**Background**
Our robotics laboratory writes navigation software for planetary rovers. It needs a rover test prototype that carries our instruments over beach sand and volcanic grit for whole days and nights. We need one rover.

**Goals**
- Drive at 0.5 m/s or more, for field days of six hours away from mains power, with short stops to replenish.
- Drive up 25° slopes, and stand on them in any direction without power.
- Climb and drop off 100 mm ledges. Keep every wheel on the ground with any one wheel 150 mm higher than the rest.
- Turn on the spot.
- Carry two aimable cameras at least 1.7 m up and 0.4 m apart. They must turn 140° to each side and 40° down, with 2 kg of guest instruments beside them.
- Carry our lidar (103 mm across, one 1/4-20 thread, two dowel holes 88.9 mm apart), two stereo cameras (277 and 157 mm wide) and a range camera (119 mm wide), all looking ahead.
- Hold the satellite antenna (5/8-11 thread) above everything else.
- Let a person on either side, or the operator by radio, stop all motion.

**Constraints**
- With its wheels straight, it passes a door 1.1 m wide and 2.5 m high, and fits a 2.1 m van floor.
- Mass: 125 kg at most, with instruments.
- Usual driving takes 550 W. It must also run from a 230 V socket indoors.
- Wheels without air or rubber treads, so that results carry over to a planet.
- Blown dust, grit and night dew; no heavy rain.
- Instruments will be moved and exchanged between campaigns.
- Cost: €60,000 for parts and shop work, without instruments.

The designer's answer:

**What the ground asks of each wheel**

I size for the full 125 kg. On a 25° slope gravity pulls back with 125 × 9.81 × sin 25° = 518 N. Taking soft sand at a fifth of the normal load adds about 222 N.

Four driven wheels of 131 mm radius would each need 740 / 4 × 0.131 = 24 N m continuously. Six need 16 N m, and each carries 204 N instead of 307 N. Six wheels allow a smaller drive and sink less.

A 100 mm ledge is the peak case. Lifting a wheel over its edge takes 204 N × 0.127 m = 26 N m, even with no push from the others.

**Keeping six wheels down without springs**

Six wheels on a rigid frame would lift off at the first rock. Sprung arms keep contact, but load the raised wheel more. I choose a rocker on each side with a bogie at its rear end.

The rocker pivot stands 775 mm behind the front axle and 387.5 mm ahead of the bogie pivot, which is midway between its two wheels. With the centre of mass over the pivots, that 2:1 split gives all three wheels the same load on level ground. The travel allows a corner wheel 250 mm higher than the rest, or a middle wheel 200 mm. Rubber rollers stop the swing.

The body must not tip about the rocker pivots. A gear differential would cross the space that I want for electronics, so a bar ahead of the deck links the rockers through two rods. Each rod meets its beam almost square, 490 mm from the pivot, and uses nearly that whole lever.

**Beams and pivots**

The beams are 40 × 30 × 3 mm tube in 6061-T6, sawn and drilled. Milled tongues and filler blocks are screwed inside them. Welding would soften the tube beside each seam and make a bent beam hard to replace.

Just past the apex tongue the front beam carries 204 N × 0.67 m on a section modulus of 4.07 cm³. That is 34 MPa against a yield of about 240, and the rest is for shocks.

The rocker shaft is the hard-worked pivot, because side load acts at the ground, 592 mm below. Across a 25° slope, with both sides sharing, the side load alone gives a pivot 259 N × 0.592 m = 153 N m. Over bearings 75 mm apart that makes 2.0 kN each, where a 6004 bears 5 kN. The downhill side carries more of the weight and side load: I estimate 3 kN there. The 20 mm shaft is therefore stainless 420, hardened to 33 HRC and ground.

**A drive at each wheel**

Each hub holds the 126:1 planetary gearhead of a 150 W motor, which reaches back through the leg. Together they give 0.21 × 126 × 0.75 = 20 N m continuously and 45 N m at their peak, against the 16 and 26 needed. At 46 rpm the rover does 0.63 m/s.

The hub runs on two thin bearings around a fixed housing, one on each side of the wheel's middle. The gearhead then passes on torque only. A 0.3 N m power-off brake holds 38 N m at the wheel, where a 25° slope asks 11.

The rim is turned from 6061 tube, 250 mm across and 120 wide, with twelve welded grousers. A solid disc would be simpler, but would pass every drop straight into the bearings. Twelve curved blades of 1.5 mm stainless spring steel carry the rim instead. I estimate 620 MPa of their 965 in a 120 mm drop, still to be tested.

**Steering that holds itself**

The four corner wheels steer. For a turn on the spot they stand at atan(775 / 408.5) = 62°; the middle wheels already point the right way. The range is ±95°.

The steering axis passes over the wheel's centre, so on level ground only scrubbing resists it: at most 204 N × 0.8 × 0.06 m = 10 N m. A motor on end with a planetary gearhead would stand tall above the beam and need a brake. I lay the motor beside the beam and finish with a 40:1 worm. Its lead angle of 3.6° locks it. With a 21:1 gearhead it gives 16 N m, and 25 at its peak.

The gearbox housing is symmetrical, so one milled piece serves all four corners.

**Six hours away from a socket**

Batteries alone would need 550 W × 6 h = 3.3 kWh, about 25 kg, and a long recharge in the field. A 15 kg petrol inverter generator refuels in minutes. Its 230 V feeds an 800 W supply, and indoors the same plug goes into an extension lead.

The supply gives 30 A at 27 V. With all drives at their peak the rover takes 107 A, so a 5 Ah buffer battery adds up to 100 A.

Stop buttons on both sides and the radio act on a dual-channel safety relay. It cuts power to all twelve axes and the wheel brakes close.

**A deck that can be rearranged**

One rover and a €60,000 aim rule out moulds and castings. The instruments will also move. The deck frame, posts and mast are therefore sawn 20 mm slotted profile, with slot nuts that let the front sensors' brackets be moved. A welded frame would be stiffer, but needs new holes for each campaign.

Joint blocks and gearbox housings are milled or turned from aluminium. Boxes are folded sheet. The odd-angled brackets of the lidar, the wide stereo camera and the range camera are printed in PA12, which saves several machining set-ups.

The lidar and wide stereo camera sit above two front posts, on the brace that ties these to the mast. The other stereo camera and the range camera are fixed to the posts lower down. Three uprights and a rear stay carry a bought pan-tilt head. The head carries 3 kg. With 2 kg of guests and 0.34 of cameras, the camera bar may weigh 0.66. With a whole web it would weigh 0.80, so two windows, each 106 mm long, are milled through it. That brings it to 0.59 kg and leaves 0.07 for screws. Beside each window two strips of 4 × 22 mm carry a camera and the bar's end, 2.6 N, and sag 2.6 × 106³ / (12 × 69,000 × 235) = 0.016 mm. Between the windows the web stays whole. There, twelve M4 holes in the bar's upper and lower edges take the guests, which can so hang beside the tilt axis. With the whole load centred within 80 mm of the tilt axis, it asks at most 3 × 9.81 × 0.08 = 2.4 N m of 2.5. A tripod lifts the antenna clear of the cameras.

**Dust, cables and access**

Lip seals and O-rings close the wheel drives, and the steering has sealed plugs. The electronics bay under the deck dissipates 90 W. Two fans push about 40 m³/h of filtered air through it, for a rise of 7 K.

Cables are tied along the beams and hang in free loops around the steering. Each motor's cable ends in a plug at the motor, so a wheel drive comes off without rewiring.

The wheels, gearboxes, bogies and rockers are built as two complete sides on the bench. The deck frame follows, then the mast's uprights, the lower frame, bay and deck. The sides are joined to the body next, then the differential, and the generator, rear stay and sensors go on last. The branch fuses and filter mats are reached from under the deck.

**Check against the brief**

- Speed: met, 0.63 m/s.
- Six-hour days: to be tested; refuelling stops depend on the tank.
- 25° slopes: torque and brakes suffice. Grip in loose sand and tipping are to be tested; with the centre of mass at an estimated 0.6 m, the half-track of 408 mm would let it tip sideways at 34°. That the generator runs while tilted by 25° isn't shown: its maker must confirm it, or slopes need another generator or a larger battery.
- 100 mm ledges: torque suffices; grip and the drop are to be tested.
- One wheel 150 mm higher: met, 200 mm at the middle wheels and 250 at the corners.
- Turn on the spot: met.
- Cameras: met, 1.94 m high, 500 mm apart, 159° to each side, 47° down. The 2 kg of guests is met: 3 − 0.59 − 0.34 leaves 2.07 kg, and the bar has threaded holes for them. This holds only with the whole load centred within 80 mm of the tilt axis.
- Forward instruments: met, all four have mounts at the front posts.
- Antenna: met, its base is about 200 mm above the camera bar.
- Stops: met by the circuit; to be proven on the rover.
- Size: met, 939 mm wide, 2,258 high and 1,812 long.
- Mass: met by estimate, 100 to 110 kg. To be weighed.
- 550 W and 230 V: the socket is met; the power is to be measured.
- Wheels without air or rubber: met.
- Dust and dew: to be tested.
- Exchangeable instruments: met by the slotted frame.
- Cost: not costed; parts and shop work must be priced against the €60,000 before release. Slotted profile, bought drives and shared pieces serve it.

I accept these weak spots:

- Opening the bay means taking off the tripod, rear stay and generator first.
- The legs hang 93 mm above the ground beside the wheels, so a taller rock must pass under a wheel or between the legs.
- A sheer 200 mm step across the full width is beyond the wheels' grip.
- With all drives at their rating the rover takes 54 A. The battery covers the missing 24 A for about 12 minutes.

design.py (build123d, millimetres) builds the pieces and their assembly, and ends with product, the parts list, where each made piece names the folder of its shop programs. Its other words: bodies: what moves as one, the first standing still; joins: how the copies of a body hold; joints: a tree, each at 0 in the pose drawn; stops: copies that meet at the end of a range; loops: pins that close a linkage; couples: gears, screws, belts and cables; rolls: how it runs on the floor; cables: drawn only; order: each copy with the way it comes from, and how far; show: about six seconds of the product at work; along: threaded on before the wire is fixed; yearly: how many are made in a year; spec: the ratings, loads, sizes and flows of such a product; drives: what moves each axis; tools: tool points with their payload. Part 1 of 6:

FILE: design.py
"""Six-wheeled rocker-bogie planetary test rover. x points rearward, y to the rover's right, z up."""
import math
from collections import defaultdict
from functools import cache, wraps

from build123d import *


def sin(degrees):
    return math.sin(math.radians(degrees))


def cos(degrees):
    return math.cos(math.radians(degrees))


def tan(degrees):
    return math.tan(math.radians(degrees))


# ---------------------------------------------------------------- sizes

# Axes
WHEEL_PITCH, TRACK = 775, 817
BEAM_Z, PIVOT_Z = 327, 592  # bogie pivots and worms; rocker pivots
FRONT_SLOPE, REAR_SLOPE = 21, 30
SPOT_TURN = 62
STEER_RANGE = 95
ROCKER_UP, ROCKER_DOWN = 15, 13  # nose up and down; the differential takes both rockers to their rollers together
BOGIE_UP, BOGIE_DOWN = 20, 25  # all wheels stay down with a corner wheel 250 higher, or a middle wheel 200
PAN_RANGE, TILT_DOWN, TILT_UP = 159, 47, 31

# Wheel, about its axle; z points outboard from its middle
RIM_D, RIM_W, RIM_WALL, RIM_LIP_D, RIB_W, RIB_H = 250, 120, 2.5, 234, 3, 2
GROUSERS, GROUSER_H, GROUSER_T = 12, 6, 3
AXLE_Z = RIM_D / 2 + GROUSER_H
SPOKES, SPOKE_W, SPOKE_T, SPOKE_ROW = 6, 28, 1.5, 38  # at the rivets, of 965 MPa: 620 in a front wheel's drop of 120, 480 at the peak torque under three times the load
SPOKE_FOOT, SPOKE_KNEE_R, SPOKE_RISE, SPOKE_FLAT, SPOKE_END = 8, 6, 75, 2, 68
SPOKE_RIVET = 360 / SPOKES  # the rivets' holes let the key through to the next spoke's screws
SPOKE_FASTENERS = (-6, 6)  # two at each end, so that a side load can't swivel it
SPOKE_SCREW_L, SPOKE_WASHER_D, SPOKE_WASHER_T = 8, 9, 0.8  # the washer keeps the screw's hole clear of the bearing seat
RIVET_D, RIVET_HEAD = 4, 7.2  # flush with the tread
HUB_D, HUB_IN, HUB_OUT, HUB_WAIST = 100, -56, 53, 24
HUB_SEAL_Z, HUB_BEARING_IN, HUB_BEARING_OUT = -55.5, -46, 33.8
HUB_RING_T, HUB_RING_W, HUB_GROOVE_D, HUB_GROOVE_W = 1.5, 2.3, 66.2, 1.6  # snap ring SB 65, which has no lugs
FLANGE_D, FLANGE_T, FLANGE_PCD, FLANGE_SCREWS = 70, 4, 62, 6
GEARHEAD_D, GEARHEAD_PILOT, GEARHEAD_PCD, GEARHEAD_Z, NOSE_Z = 52, 32, 40, 30, 41  # 52 mm planetary gearhead
HUB_KEY, HUB_KEY_L, HUB_KEY_Z, HUB_KEYWAY = 4, 20, 46, 7.8  # DIN 6885
END_CAP_D, END_CAP_H = 22, 4  # closes the keyway against sand
LEG_W, LEG_T, LEG_FACE, LEG_PCD, LEG_SCREWS = 75, 12, -72, 62, (-27, -9, 9, 27)
LEG_BACK = LEG_FACE - LEG_T
SPIGOT_D, CAP_RING_Z, TAIL_D, TAIL_L, TAIL_RING_Z = 48, -88, 53.5, 10, -67
CAP_W, CAP_TOP, CAP_SOCKET_Z, CAP_WELL = 56, 32, -119, 25
CAP_DEPTH, CAP_FLOOR = 47, 2.5
WHEEL_PLUG_H, STEER_PLUG_H, SOCKET_THREAD = 36, 32, 8
CAP_SCREWS = [(-21.5, 25.5), (21.5, 25.5)]
ARM_Z, ARM_T, ARM_REBATE, ARM_END_HOLES = 286, 14, 2, (-18, 0, 18)  # its top
LEG_TOP = ARM_Z - ARM_T + ARM_REBATE - AXLE_Z
PLUG_BOLTS = (-12, 12)

# Steering gearbox, about the steering axis; z = 0 is the worm's plane
MODULE, TEETH, WHEEL_FACE, BACKLASH, WORM_OFFSET, WORM_THREAD = 1.25, 40, 12, 0.15, 35, 26
WORM_D, WHEEL_TIP_D = 20, 53.8
LEAD_ANGLE = math.degrees(math.asin(MODULE / WORM_D))
LEAD = math.pi * MODULE / cos(LEAD_ANGLE)
WORM_BEARINGS, SHAFT_FLAT = (-41, 24), 2.5
WORM_PHASE = (180 - TEETH * SPOT_TURN) % 360
BOX_H, BOX_R, BOX_BORE, BOX_END, TUNNEL_W, TUNNEL_BORE = 44, 36, 56, -44, 36, 26
TUNNEL_SCREWS = [(-14.5, -14.5), (14.5, 14.5)]
MESH_WINDOW_W, MESH_WINDOW_H, MESH_WINDOW_Y = 40, 24, 19  # opens the wheel's bore into the worm's with blunt edges
CARRIER_IN, CARRIER_OUT, CARRIER_R, CARRIER_SCREWS, SPINDLE_BEARING = 10, 32, 32, (25, 155, 270), 12
WHEEL_HUB_D, SPINDLE_KEY, SPINDLE_KEYWAY, SENSOR_SLOT = 30, 6, 11.8, 3.5  # DIN 6885 key
WHEEL_HUB_L = 23.8  # short of the upper bearing, so that the locknut sets the preload
STOP_R, STOP_PINS, STOP_PIN_L, STOP_PIN_SEAT = 31.5, (196, 344), 18, 4.97
SPINDLE_PCD, SPINDLE_FLANGE_T, SENSOR_PLATE_T, SENSOR_PCD = 36, 7, 4, 36
TAB_WASHER_T, TAB_SLOT_W, TAB_SLOT_DEPTH, TAB_SLOT_L = 1, 4, 1.7, 14  # DIN 5406 tab washers MB2 and MB4
COUPLING_X, COUPLING_L, COUPLING_HUB, COUPLING_GRIP, COUPLING_SCREW = 39, 22, 8, 7.5, 4  # both shafts stop short of its sliding disc
ADAPTER_END, CLAMP_X, TUBE_SET_X, STEER_SHAFT_L, MOTOR_TUBE_FLOOR = 82, COUPLING_X + COUPLING_SCREW, 76, 18, 3
MOTOR_TUBE_D, MOTOR_TUBE_L, MOTOR_TUBE_WALL, SMALL_PCD = 32, 132, 2.5, 21
MOTOR_TUBE_X = COUPLING_X + COUPLING_L - COUPLING_GRIP + STEER_SHAFT_L - MOTOR_TUBE_FLOOR
PLUG_L, PLUG_RING_Z, PLUG_SCREW_Z = 14, -10, -4

# Beams, in the side view: x along the beam, y up, z across
BEAM_H, BEAM_W, BEAM_WALL, TONGUE_PLAY = 40, 30, 3, 0.3  # the wall bears a front wheel's drop of 120
TONGUE_H, TONGUE_W = (size - 2 * BEAM_WALL - TONGUE_PLAY for size in (BEAM_H, BEAM_W))
TONGUE_L, APEX_TONGUE_L, TONGUE_R = 45, 90, 6
TONGUE_SIDE, TONGUE_TOP, TONGUE_STAGGER = (11, 35), 23, 7
APEX_HALF, FRONT_BEAM_L, REAR_BEAM_L, BOGIE_NOSE = 20, 700, 400, 22
BOGIE_BEAM_L = BOGIE_NOSE + WHEEL_PITCH - BOX_R
KNUCKLE_W, KNUCKLE_H, SOCKET_DEPTH, SOCKET_PLAY, SOCKET_LEAD_IN = 33, 43, 45.5, 0.1, 0.8
FORK_W, FORK_GAP, FORK_BRIDGE, FORK_BOSS = 66, 32, 14, 24
BOGIE_BEARING_D, BOGIE_BEARING_W, BOGIE_SPACER_D = 35, 11, 20  # 6202 bearings: across a slope of 30 degrees each takes 1.9 kN of its 3.75
BOGIE_SPACER_L = (FORK_W - TONGUE_W) / 2 - BOGIE_BEARING_W  # through the tube's wall, from the block to the bearing
STRIKE_X, STRIKE_W, STRIKE_T, STRIKE_SCREWS = (35, 100), 20, 2, [(x, y) for x in (78, 93) for y in (-5.5, 5.5)]
BLOCK_L, BLOCK_SCREWS = 60, (-20, 20)
ROLLER_D, ROLLER_CORE, ROLLER_L, ROLLER_FRONT, ROLLER_REAR, ROLLER_BOGIE, ROLLER_FORK = 26, 16, 32, 100, 75, 167, 45
ROCKER_ROLLER_CORE, ROCKER_ROLLER_BOLT = 18, 8  # the rockers' rollers are held at one end only
ROLLER_LIFT = (BEAM_H + ROLLER_D) / 2
ROLLER_PLATE_BOLTS = (-16, 16)
POT_SCREWS, POT_STAND = [(-9, 28), (9, 28)], 20
HOUSING_Y, HOUSING_L, HOUSING_W, HOUSING_FLANGE, HOUSING_BOLTS = 380, 90, 50, 10, (-22, -52, -82)
HOUSING_LIP, HOUSING_DOWELS, HOUSING_DOWEL_SINK = 3, (-37, -67), 7
SNAP_RING_D, SNAP_RING_SINK, SNAP_RING_PLAY = 39.7, 2, 0.15
STOP_PLATE_T, STOP_PLATE_NOSE_R, STOP_PLATE_TAIL_R = 10, 16, 14  # it bears a wheel that hangs on the stop
STOP_PLATE_SCREWS = [(x, 27.5) for x in (-33, -21, 21, 33)]
STOP_PLATE_SUNK = [(-19, -21), (19, -21)]  # flush, behind the beams

# Differential
BAR_X, BAR_Z, BAR_L, BAR_H, BAR_W, BAR_WALL, BAR_PLUG_SCREW, BAR_PLUG_END = -532, 600, 734, 30, 20, 2, 22, 6  # the rods pass the deck's corners while the rockers squeeze their rollers
BAR_HOUSING_BOLTS, ROD_STATION, SPARE_STATIONS, BALL_L, ROD_END_L, SLEEVE_FLANGE = (-15, 15), 490, (-28, 28), 18, 30, 3

# Frame of 20 mm slotted profile
PROFILE, SLOT_DEPTH = 20, 6.5
RAIL_Z, LOW_RAIL_Z, FRAME_LEG_L = 655, 555, 130
TIE_Z = 520  # under the bay, from side plate to side plate
DECK_Z = RAIL_Z + PROFILE / 2
DECK_X, DECK_Y, BAY_X, BAY_Y = 505, 345, 265, 225  # middles of the rails
OUTRIGGER_X, OUTRIGGER_L, SIDE_PLATE_T, SIDE_PLATE_BOLT = 30, 180, 10, 48
PANEL_T, PERFORATION, PERFORATION_D = 2, 10, 5.5
FRONT_PANEL_SCREWS = [(-485, DECK_Y), (-245, DECK_Y), (-85, DECK_Y), (-DECK_X, 65)]
REAR_PANEL_SCREWS = [(65, DECK_Y), (485, DECK_Y), (DECK_X, 235)]
PANEL_GROMMETS, GROMMET_D = [(-340, 85), (-310, 33)], 28
ANTENNA_GROMMET = (125, 280)
AERIAL_X, AERIAL_EAR, AERIAL_PLUG = 205, 20, (0, -17, 14)  # on the right side rail, behind the generator
LID_T, LID_X, LID_Y, LID_SCREW_X = 3, 252, 240, 205
GASKET_W, GASKET_T = 10, 6  # the tray's rim squeezes it by a third
TRAY_L, TRAY_T, TRAY_FLOOR, TRAY_TOP, TRAY_SCREW_X = 493, 2, 535, 663, 170  # its rim lies under the lid all round
TRAY_SHIM, CORNER_GAP = 3, 0.2  # room at each side of the tray; between the walls of a folded box
FUSE_BOX_Y, FUSE_BOX_L, FUSE_BOX_H, FUSE_BOX_BACK, FUSE_BOX_SCREWS = 125, 80, 44, 25, (-48, 48)
ENTRY_Z, ENTRY_X, ENTRY_Y, ENTRY_L, ENTRY_H, ENTRY_PITCH, ENTRY_WAYS = 605, 125, 118, 86, 18, 13, 6
FAN_Y, FAN_W, FAN_T, FAN_BORE, FAN_PITCH = 35, 60, 25, 57, 50  # two blow in at the front, 40 m3/h through their filters: the bay's 90 W warm that by 7 K
FILTER_W, FILTER_T, FILTER_BASE = 64, 10, 3
FAN_SCREWS = [(x * FAN_PITCH / 2, y * FAN_PITCH / 2) for x in (-1, 1) for y in (-1, 1)]

# Masts
HEAD_Z, HEAD_T, APRON_SCREW, MAST_TOP_Y, MAST_LEAN, STAY_LEAN = 1770, 16, 12, 24, 9, 24
MAST_H = HEAD_Z - DECK_Z
MAST_FOOT_Y = MAST_TOP_Y + MAST_H * tan(MAST_LEAN)
FLOOR_T, FLOOR_SCREWS = 3, [(x, y) for x in (BAY_X, DECK_X) for y in (-190, 190)]
FLOOR_Z = DECK_Z + FLOOR_T
STAY_H = HEAD_Z - FLOOR_Z
GUSSET_HOLE = 15
STAY_FOOT_X = BAY_X + GUSSET_HOLE * tan(STAY_LEAN)
STAY_GUSSET_X = STAY_FOOT_X - (STAY_H - GUSSET_HOLE) * tan(STAY_LEAN)  # under the head
TOP_RAIL_Z, TOP_RAIL_Y, TOP_RAIL_X = 1150, -20, (35, 580)
POST_X, POST_Y, POST_FOOT, BRACE_Z = -485, 40, 500, 1100
PAN_SCREWS, TILT_Z, TILT_TOP, LENS_RISE, BASELINE = [(18, -21), (18, 21)], 1886, 32, 54, 500
CAMERA_BAR_L, CAMERA_BAR_H, CAMERA_BAR_T, CAMERA_BAR_BOLTS, CAMERA_SCREWS = 550, 44, 22, (-14, 14), [(-17, -10), (17, 10)]
TRIPOD_X, TRIPOD_Z, ANTENNA_Z, TRIPOD_FEET = 158, 1690, 2160, [(-55, -325), (-55, 325), (545, 15)]

# Front sensors
STEREO_AT, STEREO_TILT, STEREO_DEPTH, STEREO_SCREWS = (-502, 1143), 18, 42, (-22, 22)
LIDAR_AT, LIDAR_TILT = (-503, 1184), 28  # middle of its base
LIDAR_DOWELS = 88.9  # 3.5 inch
SHELF_T, SENSOR_BRACKET_W, SENSOR_BRACKET_SCREWS = 8, 70, (-437, -412)
HAZARD_AT, HAZARD_TILT, HAZARD_DEPTH = (-591, 696), 33, 47
HAZARD_BRACKET_T, HAZARD_BRACKET_W, HAZARD_BRACKET_Z, HAZARD_SCREW_Z = 3, 100, 682, 745
RANGE_AT, RANGE_TILT, RANGE_W, RANGE_SCREWS = (-640, 784), 56, 119, [(-24, -32), (24, -32)]  # middle of its face
LATTICE_T, LATTICE_SCREWS = 5.5, (822, 864)

# Deck boxes: middle, then length, width and height
COVER_T = 1.5
FRONT_BOX_AT, FRONT_BOX, FRONT_BOX_PILLARS = (-400, 205), (230, 300, 88), [(-85, -110), (85, 110)]
PORT_D, PORT_Z, PORT_X = 42, 33, 62
REAR_BOX_X, REAR_BOX, REAR_BOX_PILLARS = 394, (182, 400, 137), [(x, y) for x in (-78, 78) for y in (-187, 187)]
ISOLATOR_AT, ISOLATOR_SCREWS, ISOLATOR_NECK, MAINS_GLAND, LEAD_GLAND = (-35, -30), (-24, 24), 18, (150, 90), (-60, 89)
ISOLATOR_Z, SHELF_W, SHELF_SHEET, SHELF_LEG, SHELF_BOLTS, SHELF_BOLT_Z = 129.5, 72, 2, 45, (-25, 25), 115  # its bracket hangs on the front wall, clear of the cover
LINE_FUSE, LINE_FUSE_L, LINE_FUSE_H, LINE_FUSE_BOLTS = (-110, 89), 44, 24, (-18, 18)  # on the same wall
REAR_GROMMET, FLOOR_EARTH, WALL_EARTH, COVER_EARTH = (360, -165), (425, 160), (172, 118), (30, 150)
FOOT_X, FOOT_Y, SKID_SCREW_X, SKID_T = 70, 165, 135, 5  # the generator's feet and the skids under them
GENERATOR_FEET, SKID_SCREWS = ([(end * x, side * FOOT_Y) for end in (-1, 1) for side in (-1, 1)] for x in (FOOT_X, SKID_SCREW_X))
STOP_BOX_Y, STOP_BOX_SCREWS = 391, [(-OUTRIGGER_X, -22), (OUTRIGGER_X, 22)]

# Electrics: where each unit stands, and half the distance between its two screws
DRIVE_PLACES = [(-62 + 64 * k, side * 160) for side in (-1, 1) for k in range(5)]
BAY_UNITS = {"Computer": ([(-175, -125)], 45), "Converter 12 V": ([(-165, 135)], 60), "Converter 5 V": ([(200, 50)], 25), "Servo drive": (DRIVE_PLACES, 20),
             "Terminal row": ([(45, 45)], 95), "Cable duct": ([(70, -105), (70, 105)], 110), "Inertial plinth": ([(-127, 5)], 17), "Lidar interface": ([(-188, 5)], 20),
             "Safety relay": ([(-15, -12)], 35), "Braking chopper": ([(-15, -68)], 45)}
DECK_UNITS = {"Network switch": ([(-435, -145)], 40), "Satellite receiver": ([(-385, -245)], 50), "Radio modem": ([(-405, 205)], 40)}
FLOOR_UNITS = {"Mains supply": ([(362, 20)], 110), "Buffer battery": ([(444, 12)], 90), "Contactor": ([(440, -150)], 22)}
BOARD_AT, BOARD_L, BOARD_W, BOARD_LIFT = (130, -38), 130, 90, 12
BOARD_HOLES = [(x, y) for x in (-60, 60) for y in (-40, 40)]
BOARD_PLUGS = {**{name: (-45 + 18 * k, 36) for k, name in enumerate(("supply", "computer", "drives", "stop 1", "stop 2", "coil"))},
               **{name: (-45 + 15 * k, -36) for k, name in enumerate(("left rocker", "front left", "front right", "left bogie", "right bogie", "rear left", "rear right"))}}
MAST_BOXES = {"Camera hub": 1595, "Head controller": 1370}
MAST_BOX_EAR = 42

UP, DOWN, AFT, FORE, RIGHT, LEFT = (0, 0, 1), (0, 0, -1), (1, 0, 0), (-1, 0, 0), (0, 1, 0), (0, -1, 0)
N7, K5 = -0.02, 0.01  # the seats of a pressed outer ring in aluminium, and of a pressed inner ring
COARSE = {3: 0.5, 4: 0.7, 5: 0.8, 6: 1, 8: 1.25}  # ISO metric threads

# Places that follow from the sizes, in the side view about the rocker pivot
FRONT_LINE, REAR_LINE = Rot(0, 0, FRONT_SLOPE), Rot(0, 0, -REAR_SLOPE)
FRONT_BEAM_AT = FRONT_LINE * Pos(-APEX_HALF - FRONT_BEAM_L, 0)
REAR_BEAM_AT = REAR_LINE * Pos(APEX_HALF, 0)
FORK_AT = REAR_BEAM_AT * Pos(REAR_BEAM_L, 0)
KNUCKLE_AT = Pos(BOX_R - WHEEL_PITCH, BEAM_Z - PIVOT_Z)
BOGIE_AT = Pos(WHEEL_PITCH / 2, BEAM_Z - PIVOT_Z)
FORK_PIVOT = Pos((FORK_AT.inverse() * BOGIE_AT).position)
FORK_ROLLER = FORK_AT.inverse() * BOGIE_AT * Rot(0, 0, BOGIE_DOWN) * Pos(ROLLER_FORK, ROLLER_LIFT + STRIKE_T)
FORK_POT = FORK_PIVOT * Rot(0, 0, 15)
ROCKER_ROLLERS = [Rot(0, 0, FRONT_SLOPE - ROCKER_UP) * Pos(-ROLLER_FRONT, ROLLER_LIFT), Rot(0, 0, ROCKER_DOWN - REAR_SLOPE) * Pos(ROLLER_REAR, ROLLER_LIFT)]
ROD_TOP = Vector(BAR_X, BAR_L / 2 + BAR_PLUG_END + BALL_L / 2, BAR_Z)
ROD_FOOT = Vector(-ROD_STATION * cos(FRONT_SLOPE), (TRACK - BEAM_W - BALL_L) / 2 - SLEEVE_FLANGE, PIVOT_Z - ROD_STATION * sin(FRONT_SLOPE))
ROD_L = round((ROD_TOP - ROD_FOOT).length) - 2 * ROD_END_L + 20


# ---------------------------------------------------------------- sketches, holes and the parts list

PIECES, MAKE = {}, {}  # what each piece is, and its function
HOLES = defaultdict(list)  # the holes of each piece, for its drilling program
drilled = []


def listed(name, **entry):
    """Enters a piece in the parts list. It is built once; a bought one lists its tapped holes."""
    def enter(make):
        @cache
        @wraps(make)
        def build():
            drilled.clear()
            shape = make()
            HOLES[name] = list(drilled)
            taps = [thread(h["d"], h["pitch"], h["at"], h["at"] - h["way"] * h["depth"]) for h in drilled if h["kind"] == "tap"]
            if taps and "bought" in entry:
                entry["threads"] = entry.get("threads", []) + taps
            return shape
        build.name, PIECES[name], MAKE[name] = name, entry, build
        return build
    return enter


def made(name, material="aluminium 6061-T6", finish="aluminium", **words):
    return listed(name, folder=name.lower().replace(" ", "_"), material=material, finish=finish, **words)


def bought(name, sold_as, finish="steel", **words):
    return listed(name, bought=sold_as, finish=finish, **words)


def thread(d, pitch, start, end, male=False):
    return {"male": male, "d": d, "pitch": pitch, "from": [round(v, 3) for v in start], "to": [round(v, 3) for v in end]}


def at(x, y, z, way=UP, across=None):
    """A place whose z axis points along way."""
    return Location(Plane((x, y, z), x_dir=across, z_dir=way))


def heading(place, way=UP):
    """A direction of a place, as seen from outside it."""
    return (place * Pos(*way)).position - place.position


def ring_of(count, diameter, z, way=UP, start=0):
    return [Rot(0, 0, start + 360 * k / count) * at(diameter / 2, 0, z, way) for k in range(count)]


def xy(place, radius=0):
    return place.position.X, place.position.Y, radius


def outline(*corners, plane=Plane.XY):
    """A sketch through corners (x, y), or (x, y, radius) where one is rounded."""
    points = [c[:2] for c in corners]
    if sum(a[0] * b[1] - b[0] * a[1] for a, b in zip(points, points[1:] + points[:1])) < 0:
        points.reverse()
    with BuildSketch(plane) as sketch:
        Polygon(*points, align=None)
        for corner in corners:
            if len(corner) > 2 and corner[2]:
                fillet(sketch.vertices().sort_by_distance((*corner[:2], 0))[0], corner[2])
    return sketch.sketch


def half_section(*corners):
    """The sketch of a turned piece through corners (diameter, z), or (diameter, z, chamfer)."""
    plain, points = [Vector(c[0] / 2, c[1]) for c in corners], []
    for k, (corner, here) in enumerate(zip(corners, plain)):
        points += [here + (plain[n % len(plain)] - here).normalized() * corner[2] for n in (k - 1, k + 1)] if len(corner) > 2 else [here]
    return outline(*[(p.X, p.Y) for p in points], plane=Plane.XZ)


def hull(*circles, plane=Plane.XY):
    """The sketch that a belt makes round circles (x, y, radius), listed anticlockwise."""
    runs = []
    for (x0, y0, r0), (x1, y1, r1) in zip(circles, circles[1:] + circles[:1]):
        out = math.degrees(math.atan2(y1 - y0, x1 - x0) - math.acos((r0 - r1) / math.hypot(x1 - x0, y1 - y0)))
        runs.append((out, (x0 + r0 * cos(out), y0 + r0 * sin(out)), (x1 + r1 * cos(out), y1 + r1 * sin(out))))
    with BuildSketch(plane) as sketch:
        with BuildLine():
            for (x, y, r), (before, _, arrives), (out, leaves, end) in zip(circles, runs[-1:] + runs, runs):
                if r:
                    middle = before + (out - before) % 360 / 2
                    ThreePointArc(arrives, (x + r * cos(middle), y + r * sin(middle)), leaves)
                Line(leaves, end)
        make_face()
    return sketch.sketch


def strip_section(start, angle, runs, t):
    """The edge view of a bent strip. Its middle line runs straight by each length, and bends left by each (degrees, inside radius)."""
    here, sides = Pos(*start) * Rot(0, 0, angle), []
    for run in runs:
        if isinstance(run, tuple):
            radius = math.copysign(run[1] + t / 2, run[0])
            stations = [here * Pos(0, radius) * Rot(0, 0, run[0] * share) * Pos(0, -radius) for share in (0, 0.5, 1)]
        else:
            stations = [here, here * Pos(run, 0)]
        sides += [[(s * Pos(0, side * t / 2)).position for s in stations] for side in (-1, 1)]
        here = stations[-1]
    with BuildSketch() as sketch:
        with BuildLine():
            for points in sides + [[sides[0][0], sides[1][0]], [sides[-2][-1], sides[-1][-1]]]:
                (ThreePointArc if len(points) == 3 else Line)(*points)
        make_face()
    return sketch.sketch


def block(x, y, z, mode=Mode.ADD, r=0):
    """A box between pairs of coordinates; r rounds its upright edges."""
    extrude(outline((x[0], y[0], r), (x[1], y[0], r), (x[1], y[1], r), (x[0], y[1], r), plane=Plane.XY.offset(z[0])), z[1] - z[0], mode=mode)


def boss(place, d, height, mode=Mode.ADD):
    with Locations(place):
        Cylinder(d / 2, height, align=(Align.CENTER, Align.CENTER, Align.MIN), mode=mode)


def hole(places, kind, d, depth, *below, through=False, **words):
    """Sinks a hole from each place against its z axis."""
    corners = below or [(d, 0), (d, -depth), (0, -depth)]
    with BuildPart() as cutter:
        revolve(half_section((0, 0), *corners), Axis.Z)
    with Locations(*places):
        add(cutter.part, mode=Mode.SUBTRACT)
    drilled.extend(dict(kind=kind, at=p.position, way=heading(p), d=d, depth=depth, through=through, **words) for p in places)


def drill(places, d, depth):
    hole(places, "drill", d, depth, through=True)


def ream(places, d, depth):
    hole(places, "ream", d, depth, through=True)


def counterbore(places, d, depth):
    hole(places, "counterbore", d, depth)


def countersink(places, d, depth, head):
    hole(places, "drill", d, depth, (head, 0), (d, (d - head) / 2), (d, -depth), (0, -depth), through=True, sink=head)


def tap(places, d, depth, through=False, pitch=None):
    """A tapped hole; a blind one is drilled two pitches deeper."""
    pitch = pitch or COARSE[d]
    core, floor = d - pitch, -depth - 2 * pitch
    blind = [(d, 0), (d, -depth), (core, -depth), (core, floor), (0, floor - core / 2 / tan(59))]
    hole(places, "tap", d, depth, *([] if through else blind), through=through, pitch=pitch)


def seat(place, d, depth, lead_in=0.5, through=False):
    """A bored seat with its lead-in."""
    hole([place], "bore", d, depth, (d + 2 * lead_in, 0), (d, -lead_in), (d, -depth), (0, -depth), through=through, lead_in=lead_in)


# ---------------------------------------------------------------- wheel and wheel drive

SPOKE_PLACES = [Rot(0, 0, 360 * k / SPOKES + 180 / GROUSERS) * Rot(0, turn, 0) * Pos(0, 0, SPOKE_ROW) for turn in (0, 180) for k in range(SPOKES)]
SPOKE_SCREWS = [at(0, HUB_D / 2, z, RIGHT, UP) for z in SPOKE_FASTENERS]
SPOKE_RIVETS = [Rot(0, 0, -SPOKE_RIVET) * at(0, RIM_D / 2, z, RIGHT) for z in SPOKE_FASTENERS]


def spoke_runs():
    """Flat foot on the hub, knee, one wide curve, and a foot that lies in the rim."""
    knee, rim = SPOKE_KNEE_R + SPOKE_T / 2, RIM_D / 2 - RIM_WALL - SPOKE_T / 2
    start = Vector(SPOKE_FOOT + knee * sin(SPOKE_RISE), HUB_D / 2 + SPOKE_T / 2 + knee * (1 - cos(SPOKE_RISE))) + Vector(cos(SPOKE_RISE), sin(SPOKE_RISE)) * SPOKE_FLAT
    inward = Vector(sin(SPOKE_RISE), -cos(SPOKE_RISE))
    radius = (rim ** 2 + SPOKE_FLAT ** 2 - start.length ** 2) / (2 * (start.dot(inward) + rim))
    centre = start + inward * radius
    lands = math.degrees(math.atan2(centre.X, centre.Y) + math.atan2(SPOKE_FLAT, rim - radius))
    return [2 * SPOKE_FOOT, (SPOKE_RISE, SPOKE_KNEE_R), SPOKE_FLAT, (-SPOKE_RISE - lands, radius - SPOKE_T / 2), SPOKE_FLAT, (lands - SPOKE_END, rim - SPOKE_T / 2)]


@made("Rim")
def make_rim():
    edge, rib, bore = RIM_W / 2, RIM_D + 2 * RIB_H, RIM_D - 2 * RIM_WALL
    half = [(rib, RIB_W / 2), (RIM_D, RIB_W / 2), (RIM_D, edge - RIB_W), (rib, edge - RIB_W), (rib, edge, 0.5), (RIM_LIP_D, edge, 0.5), (RIM_LIP_D, edge - RIB_W), (bore, edge - RIB_W)]
    with BuildPart() as rim:
        revolve(half_section(*half, *[(c[0], -c[1], *c[2:]) for c in reversed(half)]), Axis.Z)
        countersink([p * q * Pos(0, 0, 0.2) for p in SPOKE_PLACES for q in SPOKE_RIVETS], RIVET_D + 0.1, RIM_WALL + 0.7, RIVET_HEAD + 0.6)
    return rim.part


@made("Grouser")
def make_grouser():
    end, notch = RIM_W / 2 - RIB_W - 0.3, RIB_W / 2 + 0.3
    with BuildPart() as grouser:
        with BuildSketch():
            with BuildLine():
                Polyline((-end, GROUSER_H / 2), (-end, 0), (-notch, 0), (-notch, RIB_H + 0.3), (notch, RIB_H + 0.3), (notch, 0), (end, 0), (end, GROUSER_H / 2))
                ThreePointArc((end, GROUSER_H / 2), (0, GROUSER_H), (-end, GROUSER_H / 2))
            make_face()
        extrude(amount=GROUSER_T)
    return grouser.part


@made("Spoke", "stainless spring steel 301", "stainless steel")
def make_spoke():
    with BuildPart() as spoke:
        extrude(strip_section((-SPOKE_FOOT, HUB_D / 2 + SPOKE_T / 2), 0, spoke_runs(), SPOKE_T), SPOKE_W / 2, both=True)
        drill([p * Pos(0, 0, SPOKE_T) for p in SPOKE_SCREWS], 4.3, SPOKE_T)
        drill(SPOKE_RIVETS, RIVET_D + 0.2, RIM_WALL + 2 * SPOKE_T)
    return spoke.part


@made("Hub")
def make_hub():
    small, large = 65 + N7, 78 + N7  # 6810 and 6812 bearings
    shoulder, groove, step = HUB_BEARING_OUT + 7, HUB_BEARING_OUT - HUB_GROOVE_W, HUB_BEARING_IN + 10
    with BuildPart() as hub:
        revolve(half_section((large, HUB_IN, 0.5), (HUB_D, HUB_IN, 1), (HUB_D, -HUB_WAIST), (76, -HUB_WAIST), (76, HUB_WAIST), (HUB_D, HUB_WAIST), (HUB_D, HUB_OUT, 1.5),
                             (55, HUB_OUT, 0.5), (55, shoulder + 1.2), (61, shoulder + 1.2), (61, shoulder), (small, shoulder), (small, HUB_BEARING_OUT), (HUB_GROOVE_D, HUB_BEARING_OUT), (HUB_GROOVE_D, groove), (small, groove),
                             (small, HUB_WAIST, 1), (68, HUB_WAIST), (68, step + 2), (73, step + 2), (73, step), (large, step)), Axis.Z)
        tap([p * q for p in SPOKE_PLACES for q in SPOKE_SCREWS], 4, 7.3)
        tap(ring_of(FLANGE_SCREWS, FLANGE_PCD, HUB_OUT), 4, 7.5)
    return hub.part


@made("Drive flange", "aluminium 7075-T6")
def make_drive_flange():
    foot, top = HUB_KEY_Z - HUB_KEY_L / 2 - 1, HUB_OUT + FLANGE_T
    with BuildPart() as flange:
        revolve(half_section((12, foot, 0.5), (24, foot, 0.5), (24, 49), (54.95, 49, 0.5), (54.95, HUB_OUT), (FLANGE_D, HUB_OUT), (FLANGE_D, top, 0.7), (28, top),
                             (28, top + END_CAP_H, 1), (END_CAP_D, top + END_CAP_H, 0.5), (END_CAP_D, top), (12, top)), Axis.Z)
        block((0, HUB_KEYWAY), (-HUB_KEY / 2, HUB_KEY / 2), (foot, top), Mode.SUBTRACT)
        drill(ring_of(FLANGE_SCREWS, FLANGE_PCD, top), 4.5, FLANGE_T)
    return flange.part


@made("Drive housing")
def make_drive_housing():
    bore, mouth, step, pilot = GEARHEAD_D + 0.5, LEG_FACE + TAIL_L, HUB_BEARING_OUT - 1.3, GEARHEAD_Z + 3.5
    with BuildPart() as housing:  # inside the hub
        revolve(half_section((TAIL_D, LEG_FACE, 0.8), (74, LEG_FACE, 0.5), (74, HUB_IN - 1, 0.5), (60, HUB_IN - 1), (60, HUB_BEARING_IN + 12, 0.8), (58, HUB_BEARING_IN + 12), (58, step, 0.5),
                             (53, step), (53, HUB_BEARING_OUT), (50, HUB_BEARING_OUT), (50, NOSE_Z, 0.5), (28, NOSE_Z), (28, pilot), (GEARHEAD_PILOT, pilot), (GEARHEAD_PILOT, GEARHEAD_Z, 0.3),
                             (bore, GEARHEAD_Z), (bore, mouth), (TAIL_D, mouth)), Axis.Z)
        drill(ring_of(4, GEARHEAD_PCD, NOSE_Z, start=45), 5.5, NOSE_Z - GEARHEAD_Z)
        tap(ring_of(4, LEG_PCD, LEG_FACE, DOWN), 5, 10.8)
    return housing.part


def ring_groove(d, z):
    """The corners of the groove for a 1.5 mm O-ring in a spigot that enters a bore of d."""
    return [(d - 0.05, z - 1), (d - 2.4, z - 1), (d - 2.4, z + 1), (d - 0.05, z + 1)]


@made("Tail sleeve")
def make_tail_sleeve():
    spigot, collar, tail, top = SPIGOT_D - 0.05, TAIL_D - 0.05, CAP_RING_Z - 4, LEG_FACE + TAIL_L - 0.2
    with BuildPart() as sleeve:  # closes the housing behind the gearhead, and centres it in the leg and the cap; heat paste in its bore leads the motor's heat to the leg
        revolve(half_section((42.5, tail, 0.5), (spigot, tail, 0.8), *ring_groove(SPIGOT_D, CAP_RING_Z), (spigot, LEG_FACE), (collar, LEG_FACE), *ring_groove(TAIL_D, TAIL_RING_Z),
                             (collar, top, 0.5), (42.5, top, 0.5)), Axis.Z)
    return sleeve.part


@made("Bearing retainer", "stainless steel 304", "stainless steel")
def make_bearing_retainer():
    with BuildPart() as retainer:
        with BuildSketch():
            Circle(53.5 / 2)
            Circle(25.5 / 2, mode=Mode.SUBTRACT)
            with PolarLocations(GEARHEAD_PCD / 2, 4, 45):
                Circle(5.5 / 2, mode=Mode.SUBTRACT)
        extrude(amount=2)
    return retainer.part


@made("Leg")
def make_leg():
    side = LEG_W / 2
    with BuildPart() as leg:
        extrude(hull((0, 0, side), (side, LEG_TOP, 0), (-side, LEG_TOP, 0), plane=Plane.XY.offset(LEG_BACK)), LEG_T)
        block((8 - side, side - 8), (45, LEG_TOP - 20), (LEG_FACE - 7, LEG_FACE), Mode.SUBTRACT, r=8)  # pocket toward the wheel
        seat(at(0, 0, LEG_FACE), SPIGOT_D, LEG_T, through=True)
        drill(ring_of(4, LEG_PCD, LEG_FACE), 5.5, LEG_T)
        counterbore(ring_of(4, LEG_PCD, LEG_BACK, DOWN), 9.5, 5.5)
        tap([at(x, y, LEG_FACE) for x, y in CAP_SCREWS], 4, LEG_T, through=True)
        tap([at(x, LEG_TOP, LEG_FACE - LEG_T / 2, RIGHT) for x in LEG_SCREWS], 5, 10)
    return leg.part


@made("Motor cap")
def make_motor_cap():
    side, end = CAP_W / 2, LEG_BACK - CAP_DEPTH
    with BuildPart() as cap:
        extrude(hull((0, 0, side), (side - 5, CAP_TOP - 5, 5), (5 - side, CAP_TOP - 5, 5), plane=Plane.XY.offset(end)), CAP_DEPTH)
        seat(at(0, 0, LEG_BACK), SPIGOT_D, CAP_DEPTH - CAP_FLOOR, lead_in=1)
        drill([at(x, y, end + CAP_WELL, DOWN) for x, y in CAP_SCREWS], 4.5, CAP_DEPTH - CAP_WELL)
        counterbore([at(x, y, end, DOWN) for x, y in CAP_SCREWS], 8, CAP_WELL)
        tap([at(0, CAP_TOP, CAP_SOCKET_Z, RIGHT)], 16, 10, through=True, pitch=1.5)  # M16 panel socket
    return cap.part


def leg_joint():
    """The rebate and the screw holes by which an arm takes its leg; y runs inboard, z = 0 is the arm's top."""
    block((-LEG_W, LEG_W), (-LEG_FACE, -LEG_BACK), (-ARM_T, ARM_REBATE - ARM_T), Mode.SUBTRACT)
    drill([at(x, LEG_T / 2 - LEG_FACE, 0) for x in LEG_SCREWS], 5.5, ARM_T - ARM_REBATE)
    tap([at(x, -LEG_BACK, (ARM_REBATE - ARM_T) / 2, RIGHT) for x in ARM_END_HOLES], 4, 8)  # spare, for cable clips


@made("Steering arm")
def make_steering_arm():
    side = LEG_W / 2
    with BuildPart() as arm:
        extrude(hull((0, 0, 30), (side - 10, 45, 10), (side, -LEG_BACK, 0), (-side, -LEG_BACK, 0), (10 - side, 45, 10)), -ARM_T)
        leg_joint()
        seat(at(0, 0, 0), 20, ARM_T, through=True)
        drill(ring_of(4, SPINDLE_PCD, 0, start=45), 6.6, ARM_T)
        counterbore(ring_of(4, SPINDLE_PCD, -ARM_T, DOWN, 45), 11, 6.5)
        ream([at(0, STOP_R, 0)], STOP_PIN_SEAT, ARM_T)
    return arm.part


@made("Middle arm")
def make_middle_arm():
    beam, top = BEAM_W / 2, BEAM_Z - BEAM_H / 2 - ARM_Z
    with BuildPart() as arm:
        extrude(outline((-beam, -ARM_T), (-LEG_BACK, -ARM_T), (-LEG_BACK, 0), (64, 0, 10), (beam + 4, top), (-beam, top), plane=Plane.YZ), LEG_W / 2, both=True)
        leg_joint()
        block((8 - LEG_W / 2, LEG_W / 2 - 8), (beam + 2, 56), (-ARM_T, -2), Mode.SUBTRACT, r=7)
        tap([at(x, 0, top) for x in PLUG_BOLTS], 6, 17)
    return arm.part


# ---------------------------------------------------------------- steering gearbox

CARRIER_HOLES = [Rot(0, 0, angle) * Pos(CARRIER_R, 0) for angle in CARRIER_SCREWS]


def side_holes(shoulder, way, stagger=TONGUE_STAGGER):
    """Where the two side screws of a tongue stand, which runs that way from its shoulder."""
    return [Pos(shoulder + way * x, y) for x, y in zip(TONGUE_SIDE, (stagger, -stagger))]


def top_hole(shoulder, way, height):
    return at(shoulder + way * TONGUE_TOP, height / 2, 0, RIGHT)


@made("Steering housing")
def make_steering_housing():
    near, far, top = WORM_OFFSET - TUNNEL_W / 2, WORM_OFFSET + TUNNEL_W / 2, BOX_H / 2
    with BuildPart() as housing:
        extrude(outline((BOX_R, -16), (16, -BOX_R), (-16, -BOX_R), (-BOX_R, -16), (-BOX_R, 4, 9), (BOX_END, near - 1), (BOX_END, far), (BOX_R, far)), top, both=True)
        with BuildSketch(Plane.YZ.offset(BOX_R)):
            RectangleRounded(TONGUE_W, TONGUE_H, TONGUE_R)
        extrude(amount=TONGUE_L)
        seat(at(0, 0, top), BOX_BORE, BOX_H, through=True)
        seat(at(0, 0, -top, DOWN), BOX_BORE, 1)
        seat(at(BOX_R, WORM_OFFSET, 0, AFT), TUNNEL_BORE, BOX_R - BOX_END, through=True)
        seat(at(BOX_END, WORM_OFFSET, 0, FORE), TUNNEL_BORE, 1)
        with BuildSketch():  # the window in which worm and wheel mesh
            with Locations((0, MESH_WINDOW_Y / 2)):
                SlotCenterToCenter(MESH_WINDOW_Y, MESH_WINDOW_W, rotation=90)
        extrude(amount=MESH_WINDOW_H / 2, both=True, mode=Mode.SUBTRACT)
        tap([p * face for p in CARRIER_HOLES for face in (at(0, 0, top), at(0, 0, -top, DOWN))], 4, 12.5)
        tap([at(x, WORM_OFFSET + y, z, way) for x, way in ((BOX_R, AFT), (BOX_END, FORE)) for y, z in TUNNEL_SCREWS], 4, 10.5)
        tap([at(BOX_R + x, TONGUE_W / 2, 0, RIGHT) for x in TONGUE_SIDE], 6, TONGUE_W, through=True)
        tap([at(BOX_R + TONGUE_TOP, 0, side * TONGUE_H / 2, (0, 0, side)) for side in (-1, 1)], 6, 12)
    return housing.part


@made("Bearing carrier")
def make_bearing_carrier():
    pilot = BOX_BORE - 0.04
    with BuildPart() as carrier:  # 7004 bearing
        revolve(half_section((38, CARRIER_IN), (pilot, CARRIER_IN, 0.7), (pilot, BOX_H / 2), (2 * BOX_R, BOX_H / 2, 0.3), (2 * BOX_R, CARRIER_OUT, 0.5), (42 + N7, CARRIER_OUT, 0.7), (42 + N7, SPINDLE_BEARING), (38, SPINDLE_BEARING)), Axis.Z)
        drill([p * Pos(0, 0, CARRIER_OUT) for p in CARRIER_HOLES], 4.5, CARRIER_OUT - BOX_H / 2)
        ream([Rot(0, 0, angle) * Pos(STOP_R, 0, CARRIER_OUT) for angle in STOP_PINS], STOP_PIN_SEAT, CARRIER_OUT - BOX_H / 2)
    return carrier.part


def sensor_slot(end):
    """The slot in a shaft's end that takes the blade of its angle sensor."""
    block((-6, 6), (-1, 1), sorted((end, end - math.copysign(SENSOR_SLOT, end))), Mode.SUBTRACT)


def tab_slot_ends(washer, d):
    """The ends of the slot's floor; washer is the tab washer's seat, with z toward the end of the thread."""
    return [washer * at(d / 2 - TAB_SLOT_DEPTH, 0, z, AFT, UP) for z in (0, TAB_SLOT_L)]


def tab_slot(washer, d):
    """Takes the tongue of the tab washer."""
    with BuildSketch(Plane(tab_slot_ends(washer, d)[0] * Pos(TAB_SLOT_L / 2, 0))) as slot:
        SlotCenterToCenter(TAB_SLOT_L, TAB_SLOT_W)
    extrude(slot.sketch, TAB_SLOT_DEPTH, mode=Mode.SUBTRACT)


SPINDLE_WASHER = Pos(0, 0, SPINDLE_BEARING + 12)


@made("Spindle", "stainless steel 420", "stainless steel", threads=[thread(20, 1, (0, 0, 24), (0, 0, 31), male=True)])
def make_spindle():
    foot, span = ARM_Z - BEAM_Z, SPINDLE_BEARING + 12
    flange = foot + SPINDLE_FLANGE_T
    with BuildPart() as spindle:
        revolve(half_section((0, foot - 5), (19.97, foot - 5, 0.5), (19.97, foot), (50, foot, 0.3), (50, flange, 0.5), (28, flange), (28, -span, 0.7), (20, -span), (20, span - 2), (18.4, span - 2), (18.4, span), (20, span),
                             (20, 31, 0.8), (10, 31), (10, 35, 0.3), (0, 35)), Axis.Z)
        with BuildSketch(Plane.YZ.offset(10)):
            SlotOverall(20, SPINDLE_KEY, rotation=90)
        extrude(amount=-2.5, mode=Mode.SUBTRACT)
        tab_slot(SPINDLE_WASHER, 20)
        sensor_slot(35)
        tap(ring_of(4, SPINDLE_PCD, foot, DOWN, 45), 6, SPINDLE_FLANGE_T, through=True)
    return spindle.part


WORM_TIP, WORM_ROOT = WORM_D + 2 * MODULE, WORM_D - 2.5 * MODULE
WORM_GAP = LEAD / 2 - 2.5 * MODULE * tan(20)  # width of the groove's floor
WHEEL_PITCH_R, HOB_R, THROAT_R = TEETH * LEAD / math.tau, WORM_TIP / 2 + MODULE / 4, WORM_ROOT / 2 + MODULE / 4


def gap_corner(radius, z, side):
    """Where the hob, a worm with longer teeth, leaves one flank of the wheel's gap at that radius and height."""
    reached = []
    for angle in (k / 4 for k in range(-120, 121)):
        y = WORM_OFFSET - radius * cos(angle)
        if math.hypot(y, z) <= HOB_R + 0.001:
            flank = LEAD / 4 + BACKLASH / 2 + (WORM_D / 2 - math.hypot(y, z)) * tan(20) + side * LEAD * math.atan2(z, y) / math.tau
            reached.append(angle + math.degrees((flank - radius * sin(angle)) / WHEEL_PITCH_R))
    return radius * cos(max(reached)), side * radius * sin(max(reached))


def tooth_gap():
    """One gap of the throated wheel, lofted across its face."""
    with BuildPart() as gap:
        for z in (share * (WHEEL_FACE / 2 + 0.1) for share in (-1, -0.5, 0, 0.5, 1)):
            root = WORM_OFFSET - math.sqrt(HOB_R ** 2 - z ** 2)
            flanks = [[gap_corner(root + 3.7 * share, z, side) for share in (0, 0.1, 0.3, 0.6, 1)] for side in (-1, 1)]
            with BuildSketch(Plane.XY.offset(z)):
                with BuildLine():
                    for flank in flanks:
                        Spline(*flank)
                    for end in (0, -1):
                        Line(flanks[0][end], flanks[1][end])
                make_face()
        loft()
    return gap.part


@bought("Worm wheel", f"throated worm wheel CuSn12Ni, module {MODULE}, {TEETH} teeth, for a one-start right-hand worm of {WORM_D}, bore 20 with keyway", "bronze", material="phosphor bronze")
def make_worm_wheel():
    low, high, gap = -SPINDLE_BEARING, WHEEL_HUB_L - SPINDLE_BEARING, tooth_gap()
    with BuildPart() as wheel:  # line contact: 290 MPa at the rated torque and 370 at the peak, of 520 by DIN 3996
        Cylinder(WHEEL_TIP_D / 2, WHEEL_FACE)
        Torus(WORM_OFFSET, THROAT_R, mode=Mode.SUBTRACT)
        with PolarLocations(0, TEETH, 180 / TEETH):
            add(gap, mode=Mode.SUBTRACT)
        boss(Pos(0, 0, low), WHEEL_HUB_D, WHEEL_HUB_L)
        seat(at(0, 0, high), 20, WHEEL_HUB_L, through=True)
        seat(at(0, 0, low, DOWN), 20, 1)
        block((0, SPINDLE_KEYWAY), (-SPINDLE_KEY / 2, SPINDLE_KEY / 2), (low, high), Mode.SUBTRACT)
    return wheel.part


WORM_JOURNAL = 10 + K5

def worm_blank(journal=WORM_JOURNAL):
    front, rear, end, tip = *WORM_BEARINGS, WORM_THREAD / 2, COUPLING_X + COUPLING_GRIP
    return half_section((0, front), (journal, front, 0.5), (journal, front + 8), (14, front + 8, 0.3), (14, -end), (WORM_TIP, -end, 1), (WORM_TIP, end, 1), (14, end), (14, rear, 0.3),
                        (journal, rear), (journal, rear + 10, 0.5), (6, rear + 10), (6, tip, 0.5), (0, tip))


@made("Worm", "alloy steel 42CrMo4", "steel")
def make_worm():
    root, over = WORM_ROOT / 2, WORM_TIP / 2 + 0.3
    mouth = WORM_GAP / 2 + (over - root) * tan(20)
    groove = outline((root, -WORM_GAP / 2), (over, -mouth), (over, mouth), (root, WORM_GAP / 2), plane=Plane.XZ)
    turn = Solid.sweep(groove.face(), Wire([Edge.make_helix(LEAD, LEAD, root)]), is_frenet=True)
    with BuildPart() as worm:  # one start, right-handed; its flanks are induction-hardened and polished
        revolve(worm_blank(), Axis.Z)
        for k in range(-4, 4):
            add(Pos(0, 0, k * LEAD) * turn, mode=Mode.SUBTRACT)
        with Locations(Rot(0, 0, -WORM_PHASE) * Pos(SHAFT_FLAT + 1, 0, CLAMP_X + 1)):  # the flat for the coupling
            Box(2, 6, 10, mode=Mode.SUBTRACT)
    return worm.part


@made("Worm cover")
def make_worm_cover():
    with BuildPart() as cover:
        block((-TUNNEL_W / 2, TUNNEL_W / 2), (-BOX_H / 2 + 2, BOX_H / 2 - 2), (-5, 0), r=3)
        boss(Pos(), TUNNEL_BORE - 0.05, spigot := WORM_BEARINGS[0] - BOX_END)
        counterbore([Pos(0, 0, spigot)], 21, spigot)
        drill([Pos(x, y, 0) for x, y in TUNNEL_SCREWS], 4.5, 5)
    return cover.part


@made("Motor adapter")
def make_motor_adapter():
    pilot = WORM_BEARINGS[1] + 8.2
    with BuildPart() as adapter:  # z runs along the worm from the steering axis
        block((-TUNNEL_W / 2, TUNNEL_W / 2), (-BOX_H / 2, BOX_H / 2), (BOX_R, ADAPTER_END), r=3)
        boss(Pos(0, 0, pilot), TUNNEL_BORE - 0.05, BOX_R - pilot)
        drill([Pos(0, 0, ADAPTER_END)], 22, ADAPTER_END - pilot)
        seat(at(0, 0, ADAPTER_END), MOTOR_TUBE_D, ADAPTER_END - MOTOR_TUBE_X)
        drill([Pos(x, y, ADAPTER_END) for x, y in TUNNEL_SCREWS], 4.5, ADAPTER_END - BOX_R)
        tap([at(0, side * BOX_H / 2, TUBE_SET_X, (0, side, 0)) for side in (-1, 1)], 5, 7, through=True)
        tap([at(TUNNEL_W / 2, 0, CLAMP_X, AFT)], 6, 8, through=True)  # way in for the coupling's key
    return adapter.part


def plug_screws(d, z):
    return [at(0, side * d / 2, z + PLUG_SCREW_Z, (0, side, 0)) for side in (-1, 1)]


@made("Motor tube")
def make_motor_tube():
    outside, bore, seated = MOTOR_TUBE_D - 0.04, MOTOR_TUBE_D - 2 * MOTOR_TUBE_WALL, ADAPTER_END - MOTOR_TUBE_X + 2
    with BuildPart() as tube:
        revolve(half_section((12, 0), (outside, 0, 0.5), (outside, seated), (MOTOR_TUBE_D, seated + 1), (MOTOR_TUBE_D, MOTOR_TUBE_L, 0.3), (bore, MOTOR_TUBE_L, 0.5), (bore, MOTOR_TUBE_FLOOR), (12, MOTOR_TUBE_FLOOR)), Axis.Z)
        countersink(ring_of(3, SMALL_PCD, 0, DOWN), 3.4, MOTOR_TUBE_FLOOR, 6.8)  # 26 mm planetary gearhead
        drill(plug_screws(MOTOR_TUBE_D, MOTOR_TUBE_L), 3.4, MOTOR_TUBE_WALL + 0.5)
    return tube.part


@made("Tube plug")
def make_tube_plug():
    spigot, groove = MOTOR_TUBE_D - 2 * MOTOR_TUBE_WALL - 0.05, 24.6  # O-ring 24 x 1.5
    with BuildPart() as plug:
        revolve(half_section((0, -PLUG_L), (spigot, -PLUG_L, 0.7), (spigot, PLUG_RING_Z - 1), (groove, PLUG_RING_Z - 1), (groove, PLUG_RING_Z + 1), (spigot, PLUG_RING_Z + 1), (spigot, 0),
                             (MOTOR_TUBE_D, 0), (MOTOR_TUBE_D, 5, 1), (0, 5)), Axis.Z)
        tap([Pos(0, 0, 5)], 12, PLUG_L + 5, through=True, pitch=1.5)  # M12 panel socket
        tap(plug_screws(spigot, 0), 3, 4.5)
    return plug.part


@made("Sensor plate")
def make_sensor_plate():
    with BuildPart() as plate:
        with BuildSketch():
            Circle(BOX_R)
            Circle(7, mode=Mode.SUBTRACT)
        extrude(amount=SENSOR_PLATE_T)
        drill([p * Pos(0, 0, SENSOR_PLATE_T) for p in CARRIER_HOLES], 4.5, SENSOR_PLATE_T)
        countersink(ring_of(2, SENSOR_PCD, 0, DOWN), 3.4, SENSOR_PLATE_T, 6.8)
    return plate.part


# ---------------------------------------------------------------- rockers, bogies and differential

def box_tube(length, height=BEAM_H, width=BEAM_W, wall=BEAM_WALL):
    with BuildSketch(Plane.YZ) as section:
        Rectangle(height, width)
        Rectangle(height - 2 * wall, width - 2 * wall, mode=Mode.SUBTRACT)
    extrude(section.sketch, length)


def across(places, width):
    return [p * Pos(0, 0, width / 2) for p in places]


def tube_end(shoulder, way, stagger=TONGUE_STAGGER):
    drill(across(side_holes(shoulder, way, stagger), BEAM_W), 6.6, BEAM_W)
    drill([top_hole(shoulder, way, BEAM_H)], 6.6, BEAM_WALL)


def tongue_taps(line, shoulder, way):
    tap(across([line * p for p in side_holes(shoulder, way)], TONGUE_W), 6, TONGUE_W, through=True)
    tap([line * top_hole(shoulder, way, TONGUE_H)], 6, 12)


def tongue_tip(line, shoulder, way, length=TONGUE_L):
    """The corners of a tongue's end, from its top to its underside, with their lead-in."""
    tip, edge = shoulder + way * length, TONGUE_H / 2
    return [xy(line * Pos(x, y)) for x, y in ((tip - way * 2, edge), (tip, edge - 1), (tip, 1 - edge), (tip - way * 2, -edge))]


def shoulder_of(line, shoulder):
    return [xy(line * Pos(shoulder, side * TONGUE_H / 2)) for side in (1, -1)]


@made("Front beam")
def make_front_beam():
    with BuildPart() as beam:
        box_tube(FRONT_BEAM_L)
        tube_end(0, 1)
        tube_end(FRONT_BEAM_L, -1)
        drill(across([rod := Pos(APEX_HALF + FRONT_BEAM_L - ROD_STATION, 0)], BEAM_W), 10, BEAM_W)
        drill(across([rod * Pos(x, 0) for x in SPARE_STATIONS], BEAM_W), 6.6, BEAM_W)
    return beam.part


@made("Rear beam")
def make_rear_beam():
    with BuildPart() as beam:
        box_tube(REAR_BEAM_L)
        tube_end(0, 1)
        tube_end(REAR_BEAM_L, -1)
    return beam.part


NOSE_SCREW = Pos(0, TONGUE_STAGGER)
STRIKE_AT = at(0, BEAM_H / 2, 0, RIGHT, AFT)  # over the bogie's pivot


@made("Bogie beam")
def make_bogie_beam():
    pivot = BOGIE_NOSE + WHEEL_PITCH / 2
    with BuildPart() as beam:
        box_tube(BOGIE_BEAM_L)
        tube_end(BOGIE_BEAM_L, -1, 0)
        drill([at(BOGIE_NOSE + x, BEAM_H / 2, 0, RIGHT) for x in PLUG_BOLTS], 6.6, BEAM_H)
        drill(across([Pos(BOGIE_NOSE, 0) * NOSE_SCREW], BEAM_W), 6.6, BEAM_W)
        drill(across([Pos(pivot, 0)], BEAM_W), BOGIE_SPACER_D + 0.5, BEAM_W)
        tap([Pos(pivot, 0) * STRIKE_AT * Pos(x, y) for x, y in STRIKE_SCREWS], 3, BEAM_WALL, through=True)
        drill([at(pivot + x, -BEAM_H / 2, 0, LEFT) for x in BLOCK_SCREWS], 6.6, BEAM_WALL)
        drill(across([Pos(pivot - ROLLER_BOGIE + x, 0) for x in ROLLER_PLATE_BOLTS], BEAM_W), 6.6, BEAM_W)
    return beam.part


@made("Strike plate", "stainless steel 304", "stainless steel")
def make_strike_plate():
    with BuildPart() as plate:  # the fork's roller lands on it
        block(STRIKE_X, (-STRIKE_W / 2, STRIKE_W / 2), (0, STRIKE_T), r=2)
        drill([Pos(x, y, STRIKE_T) for x, y in STRIKE_SCREWS], 3.4, STRIKE_T)
    return plate.part


@made("Apex block")
def make_apex_block():
    mitre, reach = Rot(0, 0, (FRONT_SLOPE - REAR_SLOPE) / 2), TONGUE_H / 2 / cos((FRONT_SLOPE + REAR_SLOPE) / 2)
    crown, throat = xy(mitre * Pos(0, reach), 18), xy(mitre * Pos(0, -reach), 9)
    with BuildPart() as apex:
        extrude(outline(crown, *tongue_tip(FRONT_LINE, -APEX_HALF, -1, APEX_TONGUE_L), throat, *tongue_tip(REAR_LINE, APEX_HALF, 1, APEX_TONGUE_L)[::-1]), TONGUE_W / 2, both=True)
        extrude(outline(crown, *shoulder_of(FRONT_LINE, -APEX_HALF), throat, *shoulder_of(REAR_LINE, APEX_HALF)[::-1]), BEAM_W / 2, both=True)
        seat(at(0, 0, BEAM_W / 2), 20, BEAM_W, through=True)
        seat(at(0, 0, -BEAM_W / 2, DOWN), 20, 1)
        tongue_taps(FRONT_LINE, -APEX_HALF, -1)
        tongue_taps(REAR_LINE, APEX_HALF, 1)
    return apex.part


@made("Knuckle")
def make_knuckle():
    line, edge = KNUCKLE_AT.inverse() * FRONT_BEAM_AT, KNUCKLE_H / 2
    x, y, _ = shoulder_of(line, 0)[0]
    root = [(SOCKET_DEPTH + 5, -edge, 20), (0, -edge), (0, edge), (x - (y - edge) / tan(FRONT_SLOPE), edge, 10)]
    with BuildPart() as knuckle:
        extrude(outline(*root, *tongue_tip(line, 0, 1), shoulder_of(line, 0)[1]), TONGUE_W / 2, both=True)
        extrude(outline(*root, *shoulder_of(line, 0)), KNUCKLE_W / 2, both=True)
        with BuildSketch(Plane.YZ):  # a socket closed all round bears the corner's moments; the screws only keep its tongue in
            RectangleRounded(TONGUE_H + SOCKET_PLAY, TONGUE_W + SOCKET_PLAY, TONGUE_R - 0.5)
        extrude(amount=SOCKET_DEPTH, mode=Mode.SUBTRACT)
        chamfer(knuckle.faces().sort_by(Axis.X)[0].inner_wires()[0].edges(), SOCKET_LEAD_IN)
        drill(across(side_holes(0, 1, 0), KNUCKLE_W), 6.6, KNUCKLE_W)
        drill([top_hole(0, 1, KNUCKLE_H)], 6.6, (KNUCKLE_H - TONGUE_H) / 2)
        tongue_taps(line, 0, 1)
    return knuckle.part


def snap_ring_seats(mouth, length):
    """One bore for two 6202 bearings, whose snap rings lie with play in a recess at each end, so that the nut never loads the balls"""
    ends, recess = (mouth, mouth * at(0, 0, -length, DOWN)), SNAP_RING_SINK + SNAP_RING_PLAY
    hole(ends, "pocket", SNAP_RING_D + 1.3, recess)
    seat(ends[0] * Pos(0, 0, -recess), BOGIE_BEARING_D + N7, length - recess, through=True)
    seat(ends[1] * Pos(0, 0, -recess), BOGIE_BEARING_D + N7, 1)


@made("Fork")
def make_fork():
    edge = TONGUE_H / 2
    with BuildPart() as fork:
        with BuildSketch() as side:
            add(hull((FORK_BRIDGE, -edge, 0), xy(FORK_PIVOT, FORK_BOSS), xy(FORK_ROLLER, 11), (FORK_BRIDGE, edge, 0)))
            Rectangle(FORK_BRIDGE, TONGUE_H, align=(Align.MIN, Align.CENTER))
            fillet(side.vertices().filter_by_position(Axis.X, FORK_BRIDGE - 0.1, FORK_BRIDGE + 0.1), 9)
        extrude(amount=FORK_W / 2, both=True)
        extrude(outline(*shoulder_of(Pos(), 0)[::-1], *tongue_tip(Pos(), 0, -1)), TONGUE_W / 2, both=True)
        block((FORK_BRIDGE, 100), (-100, 100), (-FORK_GAP / 2, FORK_GAP / 2), Mode.SUBTRACT)
        snap_ring_seats(FORK_PIVOT * at(0, 0, FORK_W / 2), FORK_W)
        drill(across([FORK_ROLLER], FORK_W), 6.6, FORK_W)
        tap([FORK_POT * at(x, y, side * FORK_W / 2, (0, 0, side)) for x, y in POT_SCREWS for side in (-1, 1)], 4, 9)
        tongue_taps(Pos(), 0, -1)
    return fork.part


def tube_block(length, height, width):
    """A filler that slides into a tube and keeps its walls apart."""
    extrude(outline(*[(x * length / 2, y * height / 2, 2) for x, y in ((-1, -1), (1, -1), (1, 1), (-1, 1))]), width / 2, both=True)


@made("Bogie block")
def make_bogie_block():
    with BuildPart() as filler:
        tube_block(BLOCK_L, TONGUE_H, TONGUE_W)
        drill(across([Pos()], TONGUE_W), 15.1, TONGUE_W)
        tap([at(x, -TONGUE_H / 2, 0, LEFT) for x in BLOCK_SCREWS], 6, 12)
    return filler.part


@made("Nose block")
def make_nose_block():
    with BuildPart() as filler:
        tube_block(2 * BOGIE_NOSE, TONGUE_H, TONGUE_W)
        drill([at(x, TONGUE_H / 2, 0, RIGHT) for x in PLUG_BOLTS], 6.6, TONGUE_H)
        tap(across([NOSE_SCREW], TONGUE_W), 6, TONGUE_W, through=True)
    return filler.part
